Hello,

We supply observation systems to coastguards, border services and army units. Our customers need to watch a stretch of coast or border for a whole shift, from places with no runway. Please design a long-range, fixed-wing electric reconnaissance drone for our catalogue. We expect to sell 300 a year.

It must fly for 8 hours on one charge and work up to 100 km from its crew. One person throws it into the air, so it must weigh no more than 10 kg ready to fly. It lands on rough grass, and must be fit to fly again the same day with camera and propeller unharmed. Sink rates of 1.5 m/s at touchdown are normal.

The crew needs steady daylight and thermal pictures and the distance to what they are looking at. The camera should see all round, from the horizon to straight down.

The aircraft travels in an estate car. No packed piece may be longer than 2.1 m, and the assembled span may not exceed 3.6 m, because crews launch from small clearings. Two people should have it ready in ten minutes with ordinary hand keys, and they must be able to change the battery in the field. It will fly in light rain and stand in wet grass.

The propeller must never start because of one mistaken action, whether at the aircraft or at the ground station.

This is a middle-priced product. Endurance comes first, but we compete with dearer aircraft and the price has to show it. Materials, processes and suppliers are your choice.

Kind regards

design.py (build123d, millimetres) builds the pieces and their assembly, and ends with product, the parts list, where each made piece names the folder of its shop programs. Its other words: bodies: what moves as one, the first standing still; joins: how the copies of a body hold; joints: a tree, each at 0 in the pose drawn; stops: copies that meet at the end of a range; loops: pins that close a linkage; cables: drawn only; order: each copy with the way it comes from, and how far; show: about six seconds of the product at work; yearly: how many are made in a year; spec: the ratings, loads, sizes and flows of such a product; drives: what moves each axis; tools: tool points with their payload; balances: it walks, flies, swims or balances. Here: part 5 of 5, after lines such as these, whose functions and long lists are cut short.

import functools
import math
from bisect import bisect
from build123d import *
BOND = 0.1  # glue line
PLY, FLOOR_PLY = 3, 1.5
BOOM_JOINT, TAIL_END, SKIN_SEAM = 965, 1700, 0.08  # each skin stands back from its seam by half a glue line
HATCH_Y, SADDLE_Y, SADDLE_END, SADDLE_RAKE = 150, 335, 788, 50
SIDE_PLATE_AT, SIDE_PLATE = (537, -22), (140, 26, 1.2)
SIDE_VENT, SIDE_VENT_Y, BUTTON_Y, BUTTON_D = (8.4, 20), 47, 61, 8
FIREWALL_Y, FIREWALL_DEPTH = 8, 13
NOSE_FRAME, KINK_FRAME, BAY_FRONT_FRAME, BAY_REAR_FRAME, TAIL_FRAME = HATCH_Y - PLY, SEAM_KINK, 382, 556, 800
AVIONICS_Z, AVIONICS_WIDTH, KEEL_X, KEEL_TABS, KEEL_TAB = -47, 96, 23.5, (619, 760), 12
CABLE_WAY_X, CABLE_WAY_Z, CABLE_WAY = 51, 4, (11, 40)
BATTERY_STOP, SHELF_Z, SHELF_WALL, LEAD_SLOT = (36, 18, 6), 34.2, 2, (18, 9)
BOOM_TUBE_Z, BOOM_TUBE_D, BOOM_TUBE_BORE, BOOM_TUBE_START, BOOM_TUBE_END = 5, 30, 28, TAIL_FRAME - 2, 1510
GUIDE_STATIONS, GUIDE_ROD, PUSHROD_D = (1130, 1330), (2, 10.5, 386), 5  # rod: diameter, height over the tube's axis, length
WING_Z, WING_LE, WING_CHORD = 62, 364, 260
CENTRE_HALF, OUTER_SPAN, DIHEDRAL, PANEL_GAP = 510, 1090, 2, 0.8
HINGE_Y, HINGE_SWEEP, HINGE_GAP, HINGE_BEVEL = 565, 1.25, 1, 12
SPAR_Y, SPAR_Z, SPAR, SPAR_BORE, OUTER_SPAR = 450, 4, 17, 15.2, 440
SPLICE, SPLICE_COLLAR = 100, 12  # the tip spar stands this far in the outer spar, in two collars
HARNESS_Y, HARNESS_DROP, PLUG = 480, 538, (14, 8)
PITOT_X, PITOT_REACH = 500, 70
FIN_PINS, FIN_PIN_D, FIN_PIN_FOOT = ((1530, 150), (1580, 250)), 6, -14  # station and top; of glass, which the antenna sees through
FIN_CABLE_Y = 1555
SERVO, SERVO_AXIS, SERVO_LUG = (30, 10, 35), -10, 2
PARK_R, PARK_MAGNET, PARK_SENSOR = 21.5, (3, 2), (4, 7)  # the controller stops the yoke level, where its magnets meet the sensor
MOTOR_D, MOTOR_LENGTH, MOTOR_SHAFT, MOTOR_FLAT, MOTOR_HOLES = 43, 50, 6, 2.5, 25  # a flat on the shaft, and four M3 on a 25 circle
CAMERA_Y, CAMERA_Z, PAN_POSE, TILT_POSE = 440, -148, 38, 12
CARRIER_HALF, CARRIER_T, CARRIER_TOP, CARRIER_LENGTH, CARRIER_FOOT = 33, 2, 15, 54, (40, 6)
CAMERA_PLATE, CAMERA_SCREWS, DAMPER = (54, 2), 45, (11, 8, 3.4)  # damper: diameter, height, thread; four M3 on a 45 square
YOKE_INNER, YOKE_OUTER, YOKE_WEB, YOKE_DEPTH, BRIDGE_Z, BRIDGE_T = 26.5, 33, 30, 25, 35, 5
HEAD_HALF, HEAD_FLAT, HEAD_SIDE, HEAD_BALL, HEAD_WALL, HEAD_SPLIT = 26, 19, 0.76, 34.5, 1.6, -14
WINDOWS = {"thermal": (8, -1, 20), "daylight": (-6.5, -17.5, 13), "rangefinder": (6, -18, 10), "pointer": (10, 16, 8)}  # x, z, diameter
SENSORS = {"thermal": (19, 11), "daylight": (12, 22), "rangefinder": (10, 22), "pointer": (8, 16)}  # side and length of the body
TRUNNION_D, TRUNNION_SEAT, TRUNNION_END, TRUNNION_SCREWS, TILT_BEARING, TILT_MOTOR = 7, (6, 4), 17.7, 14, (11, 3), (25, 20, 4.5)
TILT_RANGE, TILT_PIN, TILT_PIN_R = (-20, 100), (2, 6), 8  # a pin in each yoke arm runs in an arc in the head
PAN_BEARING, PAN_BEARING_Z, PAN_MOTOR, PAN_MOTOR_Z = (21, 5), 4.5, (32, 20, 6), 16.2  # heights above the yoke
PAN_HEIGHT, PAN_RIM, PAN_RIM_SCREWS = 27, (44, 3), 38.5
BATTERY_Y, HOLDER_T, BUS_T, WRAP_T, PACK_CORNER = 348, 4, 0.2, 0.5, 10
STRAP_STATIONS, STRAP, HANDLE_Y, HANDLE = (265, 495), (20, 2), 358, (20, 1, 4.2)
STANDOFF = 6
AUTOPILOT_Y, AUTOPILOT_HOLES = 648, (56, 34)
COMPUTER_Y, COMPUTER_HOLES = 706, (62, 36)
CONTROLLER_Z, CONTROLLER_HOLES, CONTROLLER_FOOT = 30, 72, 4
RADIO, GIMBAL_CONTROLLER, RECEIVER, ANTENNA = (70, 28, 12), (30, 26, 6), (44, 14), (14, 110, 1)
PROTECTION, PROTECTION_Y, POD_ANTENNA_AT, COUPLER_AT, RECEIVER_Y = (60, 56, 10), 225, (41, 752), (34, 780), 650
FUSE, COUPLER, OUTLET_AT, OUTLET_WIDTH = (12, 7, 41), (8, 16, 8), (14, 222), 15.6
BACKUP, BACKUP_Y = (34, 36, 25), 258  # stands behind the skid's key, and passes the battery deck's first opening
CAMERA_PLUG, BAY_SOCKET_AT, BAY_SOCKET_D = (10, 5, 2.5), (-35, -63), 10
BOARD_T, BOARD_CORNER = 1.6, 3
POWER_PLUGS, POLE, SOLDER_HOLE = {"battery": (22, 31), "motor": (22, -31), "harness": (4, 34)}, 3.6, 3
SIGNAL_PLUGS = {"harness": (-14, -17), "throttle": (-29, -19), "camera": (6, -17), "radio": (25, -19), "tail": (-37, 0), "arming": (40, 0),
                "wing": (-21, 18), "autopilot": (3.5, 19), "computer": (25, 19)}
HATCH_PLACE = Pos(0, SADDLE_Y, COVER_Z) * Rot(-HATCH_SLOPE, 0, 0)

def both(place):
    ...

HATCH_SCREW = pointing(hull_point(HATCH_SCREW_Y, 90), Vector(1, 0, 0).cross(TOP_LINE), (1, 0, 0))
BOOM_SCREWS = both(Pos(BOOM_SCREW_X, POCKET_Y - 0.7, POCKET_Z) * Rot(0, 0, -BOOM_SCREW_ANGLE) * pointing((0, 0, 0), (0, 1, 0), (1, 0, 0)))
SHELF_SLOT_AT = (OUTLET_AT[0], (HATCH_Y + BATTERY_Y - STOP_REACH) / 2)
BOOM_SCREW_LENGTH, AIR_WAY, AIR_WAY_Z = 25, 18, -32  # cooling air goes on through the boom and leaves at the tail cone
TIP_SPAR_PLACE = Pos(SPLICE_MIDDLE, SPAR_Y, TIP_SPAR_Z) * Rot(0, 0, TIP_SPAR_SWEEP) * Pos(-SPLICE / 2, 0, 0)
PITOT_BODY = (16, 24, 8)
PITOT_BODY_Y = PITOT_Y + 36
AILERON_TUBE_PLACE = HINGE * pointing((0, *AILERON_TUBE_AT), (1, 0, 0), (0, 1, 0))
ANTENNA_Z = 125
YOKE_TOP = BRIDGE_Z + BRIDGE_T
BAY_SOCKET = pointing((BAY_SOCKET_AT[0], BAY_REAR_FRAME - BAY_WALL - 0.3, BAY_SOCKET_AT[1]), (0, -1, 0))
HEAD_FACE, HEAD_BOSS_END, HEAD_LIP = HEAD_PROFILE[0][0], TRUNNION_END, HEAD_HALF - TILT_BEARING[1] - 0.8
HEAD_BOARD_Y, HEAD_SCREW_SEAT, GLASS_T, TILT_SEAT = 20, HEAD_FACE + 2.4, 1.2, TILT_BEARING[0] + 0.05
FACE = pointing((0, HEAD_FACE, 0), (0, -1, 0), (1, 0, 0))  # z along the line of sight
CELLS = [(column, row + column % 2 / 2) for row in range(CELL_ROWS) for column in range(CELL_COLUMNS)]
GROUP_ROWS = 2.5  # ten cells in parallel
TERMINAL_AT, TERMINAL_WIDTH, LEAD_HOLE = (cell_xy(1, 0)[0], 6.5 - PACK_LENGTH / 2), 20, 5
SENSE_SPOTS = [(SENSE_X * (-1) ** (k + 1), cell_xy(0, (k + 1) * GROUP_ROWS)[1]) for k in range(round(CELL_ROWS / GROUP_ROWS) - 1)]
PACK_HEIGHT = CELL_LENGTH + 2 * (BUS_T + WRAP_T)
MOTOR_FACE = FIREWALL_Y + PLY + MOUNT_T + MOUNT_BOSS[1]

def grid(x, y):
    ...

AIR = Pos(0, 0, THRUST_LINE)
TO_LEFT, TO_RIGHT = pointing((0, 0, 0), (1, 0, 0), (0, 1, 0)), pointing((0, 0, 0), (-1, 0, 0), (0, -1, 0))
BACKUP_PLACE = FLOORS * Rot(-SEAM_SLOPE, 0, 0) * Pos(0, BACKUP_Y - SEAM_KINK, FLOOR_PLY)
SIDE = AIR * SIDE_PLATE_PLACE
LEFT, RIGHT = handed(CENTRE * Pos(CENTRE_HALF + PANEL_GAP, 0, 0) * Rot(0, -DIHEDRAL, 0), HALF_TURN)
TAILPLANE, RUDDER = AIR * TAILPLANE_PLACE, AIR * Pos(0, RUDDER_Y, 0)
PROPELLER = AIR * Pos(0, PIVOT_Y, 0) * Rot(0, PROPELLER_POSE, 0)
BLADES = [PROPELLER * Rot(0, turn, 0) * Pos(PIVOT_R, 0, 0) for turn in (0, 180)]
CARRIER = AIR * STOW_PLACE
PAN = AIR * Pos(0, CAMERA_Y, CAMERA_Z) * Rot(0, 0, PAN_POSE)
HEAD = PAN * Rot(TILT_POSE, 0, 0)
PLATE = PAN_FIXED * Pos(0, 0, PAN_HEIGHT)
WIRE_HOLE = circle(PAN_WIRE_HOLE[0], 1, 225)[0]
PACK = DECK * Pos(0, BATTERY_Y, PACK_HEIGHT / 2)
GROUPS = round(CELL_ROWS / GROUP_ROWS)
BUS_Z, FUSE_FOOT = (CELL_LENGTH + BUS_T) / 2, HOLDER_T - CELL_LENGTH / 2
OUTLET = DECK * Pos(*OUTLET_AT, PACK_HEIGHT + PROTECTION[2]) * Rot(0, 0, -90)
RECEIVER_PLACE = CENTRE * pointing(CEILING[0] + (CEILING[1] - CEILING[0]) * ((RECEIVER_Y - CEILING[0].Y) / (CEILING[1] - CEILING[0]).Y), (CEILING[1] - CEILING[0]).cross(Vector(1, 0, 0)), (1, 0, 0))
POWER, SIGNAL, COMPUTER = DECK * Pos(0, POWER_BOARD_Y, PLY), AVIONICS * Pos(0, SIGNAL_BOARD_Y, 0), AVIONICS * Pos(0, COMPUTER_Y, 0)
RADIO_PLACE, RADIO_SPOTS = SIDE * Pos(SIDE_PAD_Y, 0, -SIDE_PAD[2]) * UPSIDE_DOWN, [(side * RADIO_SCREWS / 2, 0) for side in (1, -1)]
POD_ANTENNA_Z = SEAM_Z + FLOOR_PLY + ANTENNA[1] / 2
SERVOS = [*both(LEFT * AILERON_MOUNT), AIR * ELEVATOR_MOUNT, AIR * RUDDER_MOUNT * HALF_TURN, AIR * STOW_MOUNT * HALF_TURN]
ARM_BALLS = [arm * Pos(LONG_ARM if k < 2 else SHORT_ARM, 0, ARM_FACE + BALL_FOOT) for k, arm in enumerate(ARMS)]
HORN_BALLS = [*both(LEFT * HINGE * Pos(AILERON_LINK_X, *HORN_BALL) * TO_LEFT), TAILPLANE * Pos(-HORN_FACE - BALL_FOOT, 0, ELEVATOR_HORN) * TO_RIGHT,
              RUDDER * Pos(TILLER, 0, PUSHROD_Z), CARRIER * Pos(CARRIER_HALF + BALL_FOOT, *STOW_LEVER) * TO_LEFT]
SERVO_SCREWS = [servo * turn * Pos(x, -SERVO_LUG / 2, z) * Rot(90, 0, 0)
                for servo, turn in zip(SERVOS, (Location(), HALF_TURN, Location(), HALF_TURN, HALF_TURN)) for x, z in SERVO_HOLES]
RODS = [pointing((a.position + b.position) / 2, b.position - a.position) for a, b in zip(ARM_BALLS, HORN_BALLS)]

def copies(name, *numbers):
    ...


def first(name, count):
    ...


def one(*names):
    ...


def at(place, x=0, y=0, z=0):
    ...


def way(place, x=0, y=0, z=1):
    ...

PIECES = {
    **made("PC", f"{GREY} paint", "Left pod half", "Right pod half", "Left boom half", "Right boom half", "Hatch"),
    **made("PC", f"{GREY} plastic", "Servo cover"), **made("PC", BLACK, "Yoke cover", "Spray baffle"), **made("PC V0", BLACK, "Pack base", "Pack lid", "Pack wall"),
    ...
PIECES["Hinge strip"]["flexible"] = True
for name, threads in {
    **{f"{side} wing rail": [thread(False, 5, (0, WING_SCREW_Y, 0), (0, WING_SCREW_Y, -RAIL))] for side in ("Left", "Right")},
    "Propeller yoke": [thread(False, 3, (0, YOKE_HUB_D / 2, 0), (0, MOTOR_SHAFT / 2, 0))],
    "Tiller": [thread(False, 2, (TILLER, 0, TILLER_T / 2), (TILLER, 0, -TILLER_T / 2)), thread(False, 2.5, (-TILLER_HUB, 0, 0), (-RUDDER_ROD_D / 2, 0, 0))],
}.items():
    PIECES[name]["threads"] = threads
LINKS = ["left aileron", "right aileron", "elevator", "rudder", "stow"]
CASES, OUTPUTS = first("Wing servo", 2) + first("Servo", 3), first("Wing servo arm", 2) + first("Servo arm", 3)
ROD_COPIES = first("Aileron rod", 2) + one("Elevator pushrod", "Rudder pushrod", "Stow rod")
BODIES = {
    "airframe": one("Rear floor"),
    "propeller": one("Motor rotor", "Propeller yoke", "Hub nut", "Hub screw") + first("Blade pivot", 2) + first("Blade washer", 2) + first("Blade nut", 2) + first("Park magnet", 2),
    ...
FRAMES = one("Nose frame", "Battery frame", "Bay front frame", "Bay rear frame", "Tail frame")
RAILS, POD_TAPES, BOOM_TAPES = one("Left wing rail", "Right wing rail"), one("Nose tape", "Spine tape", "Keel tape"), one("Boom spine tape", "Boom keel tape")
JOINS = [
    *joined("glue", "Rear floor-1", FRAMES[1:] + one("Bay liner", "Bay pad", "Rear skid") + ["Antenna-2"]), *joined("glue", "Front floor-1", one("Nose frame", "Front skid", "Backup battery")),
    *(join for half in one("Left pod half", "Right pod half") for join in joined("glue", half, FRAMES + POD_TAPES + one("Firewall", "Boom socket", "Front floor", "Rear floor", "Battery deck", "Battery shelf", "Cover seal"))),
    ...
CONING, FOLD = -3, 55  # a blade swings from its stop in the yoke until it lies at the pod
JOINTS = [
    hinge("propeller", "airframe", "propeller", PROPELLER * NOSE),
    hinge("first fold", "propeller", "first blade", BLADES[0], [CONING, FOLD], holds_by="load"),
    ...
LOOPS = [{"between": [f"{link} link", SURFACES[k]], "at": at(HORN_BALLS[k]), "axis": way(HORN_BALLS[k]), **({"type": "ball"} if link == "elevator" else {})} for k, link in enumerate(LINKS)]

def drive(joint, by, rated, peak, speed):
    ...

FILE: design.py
DRIVES = [
    # The controller's limit is set to 45 A, or 1.1 N m: 38 N of thrust at the throw, and 5,300 rpm at most with the blades on
    drive("propeller", one("Motor stator", "Motor rotor"), 0.5, 1.1, 7500 * 6),
    *(drive(link, [CASES[k], OUTPUTS[k]], *rating) for k, (link, rating) in enumerate(zip(LINKS, [(0.6, 0.9, 400), (0.6, 0.9, 400), (0.8, 1.3, 400), (0.6, 1.2, 400), (1, 1.5, 45)]))),
    drive("pan", one("Pan stator", "Pan rotor"), 0.05, 0.1, 100), drive("tilt", one("Tilt stator", "Tilt rotor"), 0.03, 0.06, 100),
]

UP, DOWN, AFT, AHEAD, PORT, STARBOARD = [0, 0, 1], [0, 0, -1], [0, 1, 0], [0, -1, 0], [1, 0, 0], [-1, 0, 0]


def put(names, source=None, travel=30):
    names = [names if names[0] == "@" or names[-1].isdigit() else f"{names}-1"] if isinstance(names, str) else names
    return {"put": names, **({"from": source, "travel": travel} if source else {})}


def steer(names, *moves):
    return {**put(names), "path": [[round(v * far, 3) for v in toward] for toward, far in moves]}


def group(name, *steps_, then=None):
    """What is built aside, and the way it then goes in."""
    return [{"group": name, "steps": flat(steps_)}, *([steer(f"@{name}", *then)] if then else [put(f"@{name}")])]


def flat(steps_):
    return [one_step for step in steps_ for one_step in (step if isinstance(step, list) else [step])]


def linkage(k, *then):
    ends_ = [put([f"Link eye-{n}", f"Link ball-{n}"], way(RODS[k], z=side), 12) for n, side in ((k + 1, -1), (k + 6, 1))]
    return group(f"{LINKS[k]} link", put(ROD_COPIES[k]), *ends_, then=then)


def ball_screw(n):
    return put(f"Ball screw-{n}", way((ARM_BALLS + HORN_BALLS)[n - 1]), 12)


def servo_steps(k, travel=30):
    source = way(SERVO_SCREWS[3 * k])
    return [put([CASES[k], OUTPUTS[k]], source, travel), put(copies("Servo screw", 3 * k + 1, 3 * k + 2, 3 * k + 3), source)]


def outer_panel(k, side, place):
    up, down, inboard, outboard = way(place), way(place, z=-1), way(place, 2 * k - 3, z=0), way(place, 3 - 2 * k, z=0)
    return group(
        f"{side} panel", put(f"{side} lower shell"),
        group(f"{side} spar", put(f"Outer spar-{k}"), put(f"Joint rib-{k + 2}", inboard), put(f"Wing joiner-{k}", inboard, 130), put(f"Joiner nose-{k}", (STARBOARD, PORT)[k - 1]),
              group(f"{side} tip spar", put(f"Tip spar-{k}"), put(copies("Spar collar", k, k + 2), way(both(LEFT * TIP_SPAR_PLACE)[k - 1], -1, z=0), SPLICE + 10), then=[(outboard, SPLICE + 10)]),
              put(f"Dowel block-{k}", outboard), then=[(up, 30)]),
        put(f"Wing dowel-{k}", (STARBOARD, PORT)[k - 1]), put(f"Wing plug-{k}", inboard), [put("Airspeed sensor", up)] if k == 1 else [],
        group(f"{side} aileron", put(f"Hinge strip-{k}"), put(f"{side} aileron", AFT, 80), put(f"Aileron tube-{k}", way(both(LEFT * AILERON_TUBE_PLACE)[k - 1], z=-1), 780),
              put(f"Aileron horn-{k}", down), then=[(up, 50)]),
        group(f"{side} top", put(f"{side} upper shell"), put(f"Servo frame-{k}", down), then=[(up, 50)]),
        servo_steps(k - 1, 40), put(f"Servo cover-{k}", down), put(copies("Cover screw", *range(4 * k - 3, 4 * k + 1)), down),
        linkage(k - 1, (way(ARM_BALLS[k - 1]), 5), (down, 30)), ball_screw(k), ball_screw(k + 5), then=[((PORT, STARBOARD)[k - 1], 140)])


SIGHT, HEAD_LEFT, HEAD_RIGHT = way(HEAD * FACE), way(HEAD * TO_LEFT), way(HEAD * TO_RIGHT)
# The head hangs on its trunnions before motor and encoder go onto their seats from inside, and its face comes last
HEAD_STEPS = [
    *group("head", put("Head shell"), put("Head board", SIGHT, 60),
           [put([f"Tilt bearing {part} ring-{k}" for part in ("outer", "inner")], side) for k, side in ((1, HEAD_LEFT), (2, HEAD_RIGHT))], then=[(DOWN, 70)]),
    *(step for k, side in ((1, HEAD_LEFT), (2, HEAD_RIGHT)) for step in (put(f"Tilt pin-{k}", side), put(f"Tilt trunnion-{k}", side), put(copies("Trunnion screw", 2 * k - 1, 2 * k), side))),
    steer(one("Tilt rotor", "Tilt stator"), (HEAD_LEFT, 16), (SIGHT, 40)), steer(one("Tilt encoder reader", "Tilt encoder ring"), (HEAD_RIGHT, 18), (SIGHT, 40)),
    *group("face", put("Head face"), put(BODIES["head"][5:9], SIGHT), put(BODIES["head"][9:13], way(HEAD * FACE, z=-1)), then=[(SIGHT, 40)]),
    put(first("Face screw", 3), SIGHT), put("Yoke cover-1", HEAD_LEFT), put("Yoke cover-2", HEAD_RIGHT),
]
PAN_RINGS = [put([f"Pan bearing {part} ring-{k}" for part in ("outer", "inner")], UP) for k in (1, 2)]
# The camera goes onto its carrier last, and comes off again by four screws and a plug
GIMBAL_STEPS = group(
    "gimbal", put("Pan housing"), PAN_RINGS[0], put("Pan shim", UP), PAN_RINGS[1], group("pan shaft", put("Pan shaft"), put("Pan spring", UP), then=[(DOWN, 30)]), put("Pan circlip", UP),
    put(one("Pan stator", "Pan rotor"), UP), put(one("Pan encoder ring", "Pan encoder reader"), UP), put("Camera plate", UP), put("Grommet", UP),
    put(first("Housing screw", 4), UP), put(one("Slip ring stator", "Slip ring rotor"), UP), put("Camera yoke", DOWN), put(first("Yoke screw", 3), DOWN), HEAD_STEPS, then=[(DOWN, 80)])
CARRIER_STEPS = group(
    "carrier", put("Camera carrier"), put(first("Damper", 4), DOWN), put(first("Upper damper screw", 4), UP), put("Gimbal controller", UP), put(first("Stow nut", 2), DOWN, 12), then=[(DOWN, 80)])
BAY_STEPS = group(
    "camera bay", put("Bay liner"),
    [step for k, inward in ((1, STARBOARD), (2, PORT)) for step in group(f"stow boss {k}", put(f"Stow boss-{k}"), put(f"Bush-{7 - k}", inward), then=[(inward, 10), (DOWN, 45)])],
    servo_steps(4, 90), CARRIER_STEPS,
    put("Stow pivot-1", PORT), put("Stow pivot-2", STARBOARD), linkage(4, (AFT, 45), (DOWN, 80)), ball_screw(5), ball_screw(10), then=[(DOWN, 60)])
AVIONICS_STEPS = group(
    "avionics", put("Avionics deck"), put(first("Deck keel", 2) + copies("Nut keeper", 3, 4), DOWN), put(copies("Tray nut", 3, 4), DOWN),
    put(copies("Standoff", *range(5, 13)) + first("Autopilot damper", 4) + one("Antenna coupler"), UP), put(first("Deck screw", 4), DOWN),
    put(one("Signal board", "Autopilot", "Video computer"), UP), put(copies("Board screw", *range(5, 13)) + copies("Upper damper screw", 5, 6, 7, 8), UP), then=[(AFT, 30)])
SKELETON_STEPS = group(
    "skeleton", put("Battery deck"), put(FRAMES[1:3], DOWN, 100), put(RAILS, AFT), put("Bay rear frame", AFT), put("Nose frame", AHEAD, 90),
    put(first("Battery stop", 2), UP), put(first("Nut keeper", 2), DOWN, 10), put(first("Tray nut", 2), DOWN, 10), put("Battery shelf", AFT),
    put("Left rail shoe", PORT), put("Right rail shoe", STARBOARD), AVIONICS_STEPS, put("Tail frame", AFT), put("Boom collar", AFT),
    group("catch", put("Hatch catch"), put("Insert-1", way(HATCH_SCREW)), then=[(UP, 40)]), then=[(UP, 60)])
# These go in, and come out again, through the hatch and the wing's opening
DRIVE_STEPS = [
    *group("motor", put("Motor mount"), put(one("Motor stator", "Motor rotor"), AFT, 45), put(first("Motor screw", 4), AHEAD), then=[(AFT, 60), (UP, 4), (AFT, 140), (UP, 140)]),
    put(first("Inlet screw", 3), AHEAD),
    steer("Motor controller", (AHEAD, 1), (DOWN, 36), (AFT, 70), (UP, 130)), steer(first("Controller screw", 2), (AFT, 45), (UP, 80)),
    *group("tray", put("Nose tray"), put("Spray baffle", AHEAD), put(first("Standoff", 4), UP), put("Power board", UP), put(first("Board screw", 4), UP), then=[(UP, 7), (AFT, 125), (UP, 130)]),
    put(first("Tray screw", 2), UP, 90),
    *group("tail servos", put("Tail servo mount"), servo_steps(2), servo_steps(3), then=[(UP, 1), (AHEAD, 14), (UP, 120)]), put(copies("Tray screw", 3, 4), UP, 15),
]
BOOM_STEPS = group(
    "boom", put("Boom tube"), group("guides", put("Guide rod"), put("Pushrod guide-2", AFT, 200), put("Pushrod guide-1", AHEAD), then=[(AFT, 400)]),
    put("Boom root", AHEAD, 280), put("Tail fitting", AFT, 50),
    [step for k in (2, 3) for step in (put(ROD_COPIES[k], way(RODS[k], z=-1), 900), put([f"Link eye-{k + 1}", f"Link ball-{k + 1}"], way(RODS[k], z=-1)))],
    steer(["Link eye-9", "Link ball-9"], (way(RODS[3]), 12), (PORT, 30)), put(["Link eye-8", "Link ball-8"], way(RODS[2])), put("Tiller", PORT, 40), ball_screw(9), put("Pivot nut", STARBOARD),
    group("saddle", put("Tailplane saddle"), put("Bush-1", PORT), put(["Bush-2", "Horn insert-1"], STARBOARD), then=[(AFT, 30)]), ball_screw(8),
    put("Right boom half", STARBOARD, 50), put(BOOM_TAPES, PORT), put("Left boom half", PORT, 50), put("Tailplane pivot", PORT, 40), put(one("Front fin pin", "Rear fin pin"), UP, 60),
    group("fin", put("Fin"), put("Antenna-1", STARBOARD),
          group("rudder", put("Rudder post"), put("Rudder", UP, 220), put(first("Rudder pin", 3), AHEAD, 40), put("Bush-3", DOWN, 80), put("Bush-4", UP), then=[(STARBOARD, 30)]), put("Fin side", STARBOARD), then=[(UP, 280)]),
    put("Tiller screw", STARBOARD), put("Tail skid", DOWN), then=[(AFT, 220)])
RINGS_UP, RINGS_DOWN = ([f"Cell ring-{k + 1}" for k, (_, row) in enumerate(CELLS) if row // GROUP_ROWS % 2 == turned_] for turned_ in (0, 1))
BATTERY_STEPS = group(
    "battery", put("Cell holder-1"), put(first("Cell", len(CELLS)) + one("Pack fuse"), UP), put("Cell holder-2", UP), put(RINGS_UP, UP), put(RINGS_DOWN, DOWN),
    put(copies("Bus plate", 1, 3, 5), UP), put(copies("Bus plate", 2, 4) + first("Terminal plate", 2), DOWN), put("Pack base", DOWN), put("Pack lid", UP),
    put("Pack wall-1", AHEAD, 180), put("Pack wall-2", AFT, 180), put("Pack handle", UP, 70), put("Protection board", UP), put("Pack outlet", UP), then=[(UP, 140)])
CENTRE_STEPS = group(
    "centre wing", put("Centre lower shell"), put(first("Dowel latch", 2), UP),
    group("centre spar", put("Centre spar"), [step for k, side in ((1, PORT), (2, STARBOARD)) for step in (put(f"Root rib-{k}", side, 480), put(f"Joint rib-{k}", side))],
          put(first("Wing peg", 2), DOWN), then=[(UP, 50)]),
    put("Wing socket-1", PORT), put("Wing socket-2", STARBOARD), put("Centre upper shell", UP, 50), put("Satellite receiver", way(RECEIVER_PLACE)),
    then=[(UP, 8.5), (way(HATCH_PLACE), 90)])
ORDER = flat([
    put("Rear floor"), BAY_STEPS, SKELETON_STEPS, put("Front floor", DOWN), put("Antenna-2", UP, 60), steer("Bay socket", (AHEAD, 16), (DOWN, 70)), steer("Bay plug", (AHEAD, 10), (DOWN, 70)),
    put("Right pod half", STARBOARD, 80), put(POD_TAPES, PORT), group("nose", put("Firewall"), put("Inlet ring", AHEAD), put("Park sensor", AHEAD), then=[(PORT, 130)]),
    group("socket", put("Boom socket"), [put(f"Boom insert-{k + 1}", way(screw, z=-1)) for k, screw in enumerate(BOOM_SCREWS)], then=[(PORT, 100)]),
    group("left side", put("Left pod half"), put("Side plate", PORT), put(one("Side vent", "Arming button"), PORT), put("Button nut", STARBOARD), put("Radio", STARBOARD),
          put(first("Radio screw", 2), STARBOARD), then=[(PORT, 80)]),
    DRIVE_STEPS, BOOM_STEPS, [steer(f"Boom screw-{k + 1}", (way(screw), BOOM_SCREW_LENGTH + 2), ((PORT, STARBOARD)[k], 30)) for k, screw in enumerate(BOOM_SCREWS)], ball_screw(3), ball_screw(4),
    group("tailplane", put("Tailplane spar"), put("Tailplane", PORT, 500), put(first("Tailplane nut", 2), way(TAILPLANE, z=-1)), then=[(way(TAILPLANE, z=-1), 12), (AFT, 80)]),
    put(first("Tailplane screw", 2), way(TAILPLANE)), put("Bay pad", DOWN, 120), put(one("Front skid", "Rear skid"), DOWN, 60),
    put("Camera plug", DOWN), GIMBAL_STEPS,
    [steer(f"Camera screw-{k}", (DOWN, 10), (AFT if y > 0 else AHEAD, 18), (DOWN, 100)) for k, (_, y) in enumerate(grid(CAMERA_SCREWS, CAMERA_SCREWS), 1)], put("Cover seal", UP),
    steer("Backup battery", (UP, 6), (AHEAD, 37.5), (UP, 140)),
    BATTERY_STEPS, {**put(first("Battery strap", 2)), "in_place": "tied"}, put("Battery plug", AHEAD, 12),
    group("hatch", put("Hatch"), put(one("Hatch boss", "Hatch bow"), DOWN, 60), put("Hatch seal", AFT), then=[(way(HATCH_PLACE), 80)]), put("Hatch screw", way(HATCH_SCREW)),
    CENTRE_STEPS, put(first("Wing washer", 2), UP), put(first("Wing screw", 2), UP, 50), outer_panel(1, "Left", LEFT), outer_panel(2, "Right", RIGHT),
    group("propeller", put("Propeller yoke"), put(first("Park magnet", 2), AFT),
          [step for k, blade in enumerate(BLADES, 1) for step in (put(f"Blade-{k}", way(blade, 1, 0, 0)), put(f"Blade pivot-{k}", way(blade)),
                                                                  *(put(f"Blade {part}-{k}", way(blade, z=-1)) for part in ("washer", "nut")))], then=[(AHEAD, 30)]),
    put("Hub nut", AHEAD), put("Hub screw", way(PROPELLER)),
])


def cable(d, colour, *points):
    """Points are (x, y, z) on the airframe, or (body, place)."""
    points = [p if isinstance(p[0], str) else ("airframe", AIR * Pos(p)) for p in points]
    spots = [place.position for _, place in points]
    legs = [(b - a).normalized() for a, b in zip(spots, spots[1:])]
    ways = [legs[0], *((a + b).normalized() for a, b in zip(legs, legs[1:])), legs[-1]]
    return {"d": d, "finish": f"{colour} rubber", "through": [[body, at(place), [round(v, 3) for v in toward]] for (body, place), toward in zip(points, ways)]}


def cores(d, *points):
    """The same way for three wires side by side: supply, return and signal, or three phases."""
    wires = [cable(d, colour, *points) for colour in ("red", "black", "white")]
    for k, wire in enumerate(wires):
        aside = Vector(1, 2, 3)
        for point in wire["through"]:
            toward = Vector(point[2])
            aside = (aside - toward * aside.dot(toward)).normalized()
            point[1] = [round(v, 3) for v in Vector(point[1]) + aside.rotate(Axis((0, 0, 0), toward), 120 * k) * 0.6 * d]
    return wires


def on(body, place, *spots):
    return [(body, place * Pos(p)) for p in spots]


def socket(board, xy, rise=12, aside=0):
    """The start of a lead that stands up from a board."""
    return on("airframe", board * Pos(xy[0] + aside, xy[1], STANDOFF + BOARD_T), (0, 0, 0), (0, 0, rise))


def lead(name, d, *points, aside=0):
    return cable(d, "black", *socket(SIGNAL, SIGNAL_PLUGS[name], aside=aside), *points)


def through_frames(side, z, *stations):
    return [(side * CABLE_WAY_X, y + PLY / 2, z) for y in stations]


def from_bay_plug(aside):
    x, z = BAY_SOCKET_AT
    return [*on("airframe", AIR * BAY_SOCKET, (0, 0, 12)), (x + aside, 532, z + 2), (x + aside, 515, -48), (x + 3 + aside, 490, -44)]


def wing_leads(side, panel, servo):
    loop = [(-8 + side * 12, 620, -12), (side * 19, 634, -1), (side * 21, 654, 4), (side * 22, 664, 19), (side * 21, 650, 33), (side * 14, 600, 27), (side * 5, 575, 18)]  # slack, so that the wing lifts clear before it is unplugged
    harness = [(3, 558, 17), (3, 545, 24), (3, HARNESS_DROP + 2, 40), (3, HARNESS_DROP, 56), (3, HARNESS_DROP - 12, WING_Z + 3), (8, HARNESS_Y + 14, WING_Z + 4),
               *((x, HARNESS_Y, WING_Z + 4) for x in (28, 80, 300, CENTRE_HALF - 16))]
    outer = [(14, HARNESS_Y, 4), (60, HARNESS_Y, 4), (180, HARNESS_Y, 4), (240, HINGE_Y - 48, 3), (262, HINGE_Y - 48, 3)]
    return [lead("wing", 3, *loop, *((side * x, y, z) for x, y, z in harness), aside=2 + 3 * side),
            *cores(1.1, *on("airframe", panel, *((side * x, y, z) for x, y, z in outer)), *on("airframe", servo, (7, 0, -SERVO[2])))]


def on_pack(*spots):
    """Points measured from the middle of the pack's lid."""
    return on("airframe", PACK * Pos(0, 0, PACK_HEIGHT / 2), *spots)


def sense_lead(k):
    (x, y), side, rear = SENSE_SPOTS[k], (-1, 1)[k % 2], PROTECTION_Y + PROTECTION[1] / 2 - BATTERY_Y
    rise = [(x, y, WRAP_T + BUS_T - PACK_HEIGHT), (x, y, -30), (x, y, -WRAP_T)] if k % 2 else [(x, y, -WRAP_T)]
    run = [(side * (20 + 2 * k), y - 18, OVER_STRAPS + 0.5), (side * (20 + 2 * k), rear, OVER_STRAPS + 0.5)] if k else [(-PROTECTION[0] / 2, y - 6, OVER_STRAPS + 0.5)]
    return cable(1, "white", *on_pack(*rise, (x - side, y - 1, OVER_STRAPS), *run))

def down_the_yoke(side, y):
    """From the slip ring through the bridge, an arm and its trunnion."""
    spots = [(1.5, YOKE_TOP + PAN_HEIGHT - 10), (1.5, YOKE_TOP), (5, BRIDGE_Z + 1.4), (25, BRIDGE_Z + 1.4), (30, BRIDGE_Z - 1), (31.8, 27), (32.1, 6), (31, 1), (27, 0), (TRUNNION_END, 0)]
    return on("yoke", PAN, *((side * x, y, z) for x, z in spots))


OVER_STRAPS, CONTROLLER_FRONT, UNDER_PLUG = STRAP[1] + BOND, NOSE_FRAME - 14, DAMPER[1] + CAMERA_PLATE[1]
PLUS_X, PLUS_Y, COUPLER_Z = -TERMINAL_AT[0], -TERMINAL_AT[1], AVIONICS_Z + COUPLER[2] / 2

# Supply rails
#   21.6 V, 45 A peak: pack, 60 A fuse, protection module, battery plug, shunt on the power board, motor controller; 12 AWG, and 14 AWG for the three phases
#   The controller reads the park sensor, and stops the blades level before landing
#   The four converters on the power board share a 10 A fuse, and each has its own. A servo takes 0.5 A under air load and 2 A at stall; 22 AWG; each flight servo has a resettable fuse
#   7.4 V A, 5 A: elevator and left aileron, 4 A at most
#   7.4 V B, 5 A: rudder and right aileron, 4 A at most. The ailerons are reached by the plugs at the panel joints
#   Backup battery, 7.4 V, 8 A: charged from A, and feeds A and B through a diode each when they fail
#   7.4 V C, 5 A: the camera's stow servo alone, 2 A at most
#   12 V, 5 A: radio, video computer and gimbal controller, 3.7 A at most. That controller drives the pan and tilt motors, 1.2 A each at their peak, and reads their encoders
#   Slip ring, 12 ways of 1 A: each tilt phase on two ways, through the right trunnion; 5 V, ground, the video pair and the data pair through the left, to the head board
#   5 V, 0.8 A: a regulator on the signal board, fed from A or B; autopilot, and behind a resettable fuse the satellite receiver and the airspeed sensor
#   The battery plug switches the aircraft on and off, except flight servos and autopilot, which the backup battery feeds until its own switch is off;
#   that switch is set on before the pack goes in and off after it comes out
#   Stop: a latch on the signal board gates the throttle signal, so the motor stops while servos and autopilot stay powered. It is off at power-up, and holding the arming button
#   for a second turns it over; the button's lamp shows it. It refuses to set while the throttle signal is up, and clears when the main pack's voltage goes, backup or not.
#   The autopilot starts the motor only on two actions at the ground station, a switch held down and the start command. No brakes, no fans
CABLES = [
    cable(4, "red", *on_pack((PLUS_X, PLUS_Y, WRAP_T + BUS_T - PACK_HEIGHT), (PLUS_X, PLUS_Y, FUSE_FOOT - PACK_HEIGHT / 2))),
    cable(4, "red", *on_pack((PLUS_X, PLUS_Y, FUSE_FOOT + FUSE[2] - PACK_HEIGHT / 2), (PLUS_X, PLUS_Y, -4), (PLUS_X + 1, PLUS_Y - 8, OVER_STRAPS + 2),
                             *((15, y - BATTERY_Y, z) for y, z in ((STRAP_STATIONS[1] - 12, OVER_STRAPS + 2), (420, 2.1), (HANDLE_Y, 2.1), (320, 2.1), (280, OVER_STRAPS + 2), (PROTECTION_Y + PROTECTION[1] / 2, 5))))),
    cable(4, "black", *on_pack(*((*TERMINAL_AT, z) for z in (WRAP_T + BUS_T - PACK_HEIGHT, -30, -3)), (-PLUS_X, 7 - PLUS_Y, 5), (-PLUS_X, PROTECTION_Y - PROTECTION[1] / 2 - BATTERY_Y, 6))),
    *(cable(4, colour, *on("airframe", OUTLET, (14, x, PLUG[1] / 2), (34, x, PLUG[1] / 2)), *((OUTLET_AT[0] + x, SHELF_SLOT_AT[1] + aft, z) for aft, z in ((4, 50), (0, SHELF_Z + 3), (0, 18))),
            (POWER_PLUGS["battery"][0] + x - 2, HATCH_Y, 2), *socket(POWER, POWER_PLUGS["battery"], 10, x)[::-1]) for colour, x in (("red", POLE), ("black", -POLE))),
    *(cable(4, colour, *socket(POWER, POWER_PLUGS["motor"], 24, x), *((POWER_PLUGS["motor"][0] + x, y, CONTROLLER_Z) for y in (110, CONTROLLER_FRONT))) for colour, x in (("red", POLE), ("black", -POLE))),
    *(cable(3, "black", (x - 12, CONTROLLER_FRONT, CONTROLLER_Z), (x - 10, 105, CONTROLLER_Z), (x, 60, 33), (x, 32, 34), (x, MOTOR_FACE + 6, 28), (x, MOTOR_FACE + 5, MOTOR_D / 2 - 0.3)) for x in (-4, 0, 4)),
    cable(1.5, "white", (PARK_R + 0.5, FIREWALL_Y, 0), (PARK_R + 1.6, FIREWALL_Y + PLY, 0.5), (PARK_R + 2, MOTOR_FACE, 1), (28, 34, 8), (20, 70, 30), (6, 110, 36), (4, CONTROLLER_FRONT, 36)),
    *(sense_lead(k) for k in range(GROUPS - 1)),
    cable(3, "black", *on("airframe", BACKUP_PLACE, (10, -BACKUP[1] / 2, 8)), (6, 215, -58), (0, 180, -51), (0, NOSE_FRAME + PLY / 2, -49.5), (0, 122, -46), (0, 106, -37),
          *on("airframe", POWER, (0, -13, STANDOFF))),
    cable(4.5, "black", *socket(POWER, POWER_PLUGS["harness"], 18), (-4, 156, 9), (-34, 163, 6), (1 - CABLE_WAY_X, 185, 4), *through_frames(-1, 4, KINK_FRAME, BAY_FRONT_FRAME, BAY_REAR_FRAME - 4), (-38, 571, 0),
          *socket(SIGNAL, SIGNAL_PLUGS["harness"], 20)[::-1]),
    lead("throttle", 2, (-32, 575, 2), (-44, 569, 14), *through_frames(-1, 14, BAY_REAR_FRAME, BAY_FRONT_FRAME, KINK_FRAME), (1 - CABLE_WAY_X, 195, 12), (-44, HATCH_Y, 7), (-40, 126, 9), (-27, 122, 20),
         (-25, CONTROLLER_FRONT, 22)),
    lead("camera", 3.5, (0, 582, -12), (-36, 583, -12), (-52, 585, -28), (-53, 587, -50), (-45, 586, -62), (BAY_SOCKET_AT[0], 576, BAY_SOCKET_AT[1]), *on("airframe", AIR * BAY_SOCKET, (0, 0, -12))),
    *cores(1.1, *from_bay_plug(1.8), (-26, 435, -49), *on("airframe", SERVOS[4], (-9, 2, -SERVO[2] - 8), (-9, 0, -SERVO[2]))),
    cable(3, "black", *from_bay_plug(-1.6), (-38, 450, -46), (-39, 412, -56), *on("carrier", CARRIER, (-27, -8, CARRIER_TOP + 6), (-GIMBAL_CONTROLLER[0] / 2, 0, CARRIER_TOP + 3))),
    *wing_leads(1, LEFT, SERVOS[0]), *wing_leads(-1, RIGHT, SERVOS[1]),
    cable(2, "black", *on("airframe", LEFT, *((x, HARNESS_Y + aft, 2.5) for x, aft in ((14, 4), (200, 2), (OUTER_SPAR - SPLICE, 2), (400, 14), (PITOT_X - 30, 14))),
                          (PITOT_X - 8, HARNESS_Y + 10, 4), (PITOT_X, HARNESS_Y + 2, 6), (PITOT_X, SPAR_Y + 14, 8), (PITOT_X, SPAR_Y, 8), (PITOT_X, PITOT_BODY_Y + 17, 4),
                          (PITOT_X, PITOT_BODY_Y + PITOT_BODY[1] / 2, 3))),
    lead("radio", 3, (29, 574, -10), (46, 569, 2), *through_frames(1, 4, BAY_REAR_FRAME), (CABLE_WAY_X, 542, 2), (CABLE_WAY_X, 538, SIDE_PLATE_AT[1] + RADIO[1] / 2)),
    lead("arming", 2, (40, 595, SIDE_PLATE_AT[1]), *on("airframe", SIDE, (BUTTON_Y, 0, SIDE_PLATE[2] - 18))),
    lead("autopilot", 3, (3.5, 617, -22), (3.5, AUTOPILOT_Y - 20, -26)),
    lead("computer", 3, (27, 622, -15), (28, 665, -16), (20, 677, -29), (18, COMPUTER_Y - 20, -31)),
    *cores(1.1, *socket(SIGNAL, SIGNAL_PLUGS["tail"], 16, -1.5), (-41, 615, -16), (-42, 720, -20), (-22, 745, -28), *on("airframe", SERVOS[2], (SERVO[0] / 2, 0, -26))),
    *cores(1.1, *socket(SIGNAL, SIGNAL_PLUGS["tail"], 16, 1.5), (-37, 615, -16), (-37, 715, -16), (-10, 738, -20), (14, 747, -28), *on("airframe", SERVOS[3], (SERVO[0] / 2, 0, -26))),
    lead("wing", 2, (-27, 622, -10), (-27, 650, 0), (-27, 672, 18), (-24, 652, 37), (-10, 612, 40), (-4, 602, 52),
         *on("airframe", RECEIVER_PLACE, (0, RECEIVER[0] / 2 + 10, RECEIVER[1] / 2), (0, RECEIVER[0] / 2, RECEIVER[1] / 2)), aside=-5),
    cable(1.8, "black", *on("airframe", RADIO_PLACE, (RADIO[0] / 2, -10, 8)), *through_frames(1, -8, BAY_REAR_FRAME), (48, 620, -6), (36, 735, -34),
          *((COUPLER_AT[0], COUPLER_AT[1] - COUPLER[1] / 2 - ahead, COUPLER_Z) for ahead in (12, 0))),
    cable(1.8, "black", (COUPLER_AT[0], COUPLER_AT[1] + COUPLER[1] / 2, COUPLER_Z), (33, 795, -35), (29, 795, -12), (18, 793, -1), (6, 794, -1.5),
          *((0, y, BOOM_TUBE_Z - 7) for y in (TAIL_FRAME + 4, BOOM_JOINT, *GUIDE_STATIONS, BOOM_TUBE_END - 5)), (5.5, FIN_PINS[0][0], -1), (3, FIN_CABLE_Y - 7, 4),
          *((0, FIN_CABLE_Y, z) for z in (16, 40, ANTENNA_Z - ANTENNA[1] / 2))),
    cable(1.8, "black", *on("airframe", RADIO_PLACE, (RADIO[0] / 2, -8, 4)), (CABLE_WAY_X + 2, BAY_REAR_FRAME, -12.5), (54, 575, -11), (54, 610, -12), (POD_ANTENNA_AT[0] + 2, 720, POD_ANTENNA_Z),
          (POD_ANTENNA_AT[0], POD_ANTENNA_AT[1] - ANTENNA[0] / 2, POD_ANTENNA_Z)),
    *cores(0.7, *on("carrier", PLATE, (-4, -1.5, UNDER_PLUG), (-4.8, -3, 7.5), (-8.5, -8.5, 5.5), *((WIRE_HOLE[0] - 0.4, WIRE_HOLE[1] - 0.4, z) for z in (3, PAN_MOTOR_Z + PAN_MOTOR[2] - PAN_HEIGHT)))),
    cable(0.9, "white", *on("carrier", PLATE, (-4, 1, UNDER_PLUG), (-6, -2, 7), *((WIRE_HOLE[0] + 0.6, WIRE_HOLE[1] + 0.6, z) for z in (3.5, -0.6)), (-7.4, -7.4, -2))),
    cable(3, "black", *on("carrier", PLATE, (0, 0, UNDER_PLUG), (0, 0, 3.5))),
    *cores(0.7, *down_the_yoke(-1, 0), *on("yoke", PAN, (-14.5, 0, -1.5), (-14.5, 0, -5), (-TRUNNION_END, 0, -6.5))),
    *(wire for y in (-0.85, 0.85) for wire in cores(0.7, *down_the_yoke(1, y), *on("head", HEAD, (13, 6, 2 * y), (8, HEAD_BOARD_Y - 4, 2 * y)))),
    cable(1, "white", *on("head", HEAD, (9, HEAD_BOARD_Y - 4, -5), (12, 10, -5), (16, 9.5, -3), (HEAD_LIP - 1.6, 9.5, -2))),
    *(cable(1, "white", *on("head", HEAD, (x, HEAD_SPLIT + 1 + SENSORS[name][1], z), (x * 0.7, 13.5, z * 0.75), (x * 0.6, HEAD_BOARD_Y - 4, z * 0.6))) for name, (x, z, _) in WINDOWS.items()),
]

product = {
    "name": "Long-range fixed-wing reconnaissance drone", "yearly": 300, "balances": True,
    "pieces": PIECES, "bodies": BODIES, "joins": JOINS, "joints": JOINTS, "loops": LOOPS, "drives": DRIVES, "cables": CABLES, "order": ORDER,
    "stops": [*({"joint": f"{name} fold", "at": CONING, "between": [f"Blade-{k}", "Propeller yoke-1"]} for k, name in ((1, "first"), (2, "second"))),
              *({"joint": "tilt", "at": angle - TILT_POSE, "between": ["Tilt pin-1", "Head shell-1"]} for angle in TILT_RANGE)],
    "tools": [{"on": "Head face-1", "at": at(HEAD * FACE), "payload_kg": 0}],
    "show": [
        {"move": {"propeller": 720, "left aileron": 18, "right aileron": -14, "rudder": 20, "pan": -90, "tilt": 30}, "seconds": 1.5, "steady": True},
        {"move": {"propeller": 1440, "left aileron": -14, "right aileron": 18, "rudder": -20, "elevator": 15, "pan": 90, "tilt": 75}, "seconds": 1.5, "steady": True},
        {"move": {"propeller": 2160, "left aileron": 0, "right aileron": 0, "rudder": 0, "elevator": -15, "pan": -PAN_POSE, "tilt": 0}, "seconds": 1.5, "steady": True},
        {"move": {"stow": 90, "elevator": 0, "first fold": FOLD, "second fold": FOLD}, "seconds": 1.5},
    ],
    "spec": {"grams": 8000, "volts": 21.6, "watts": 125, "run_hours": 8},
}
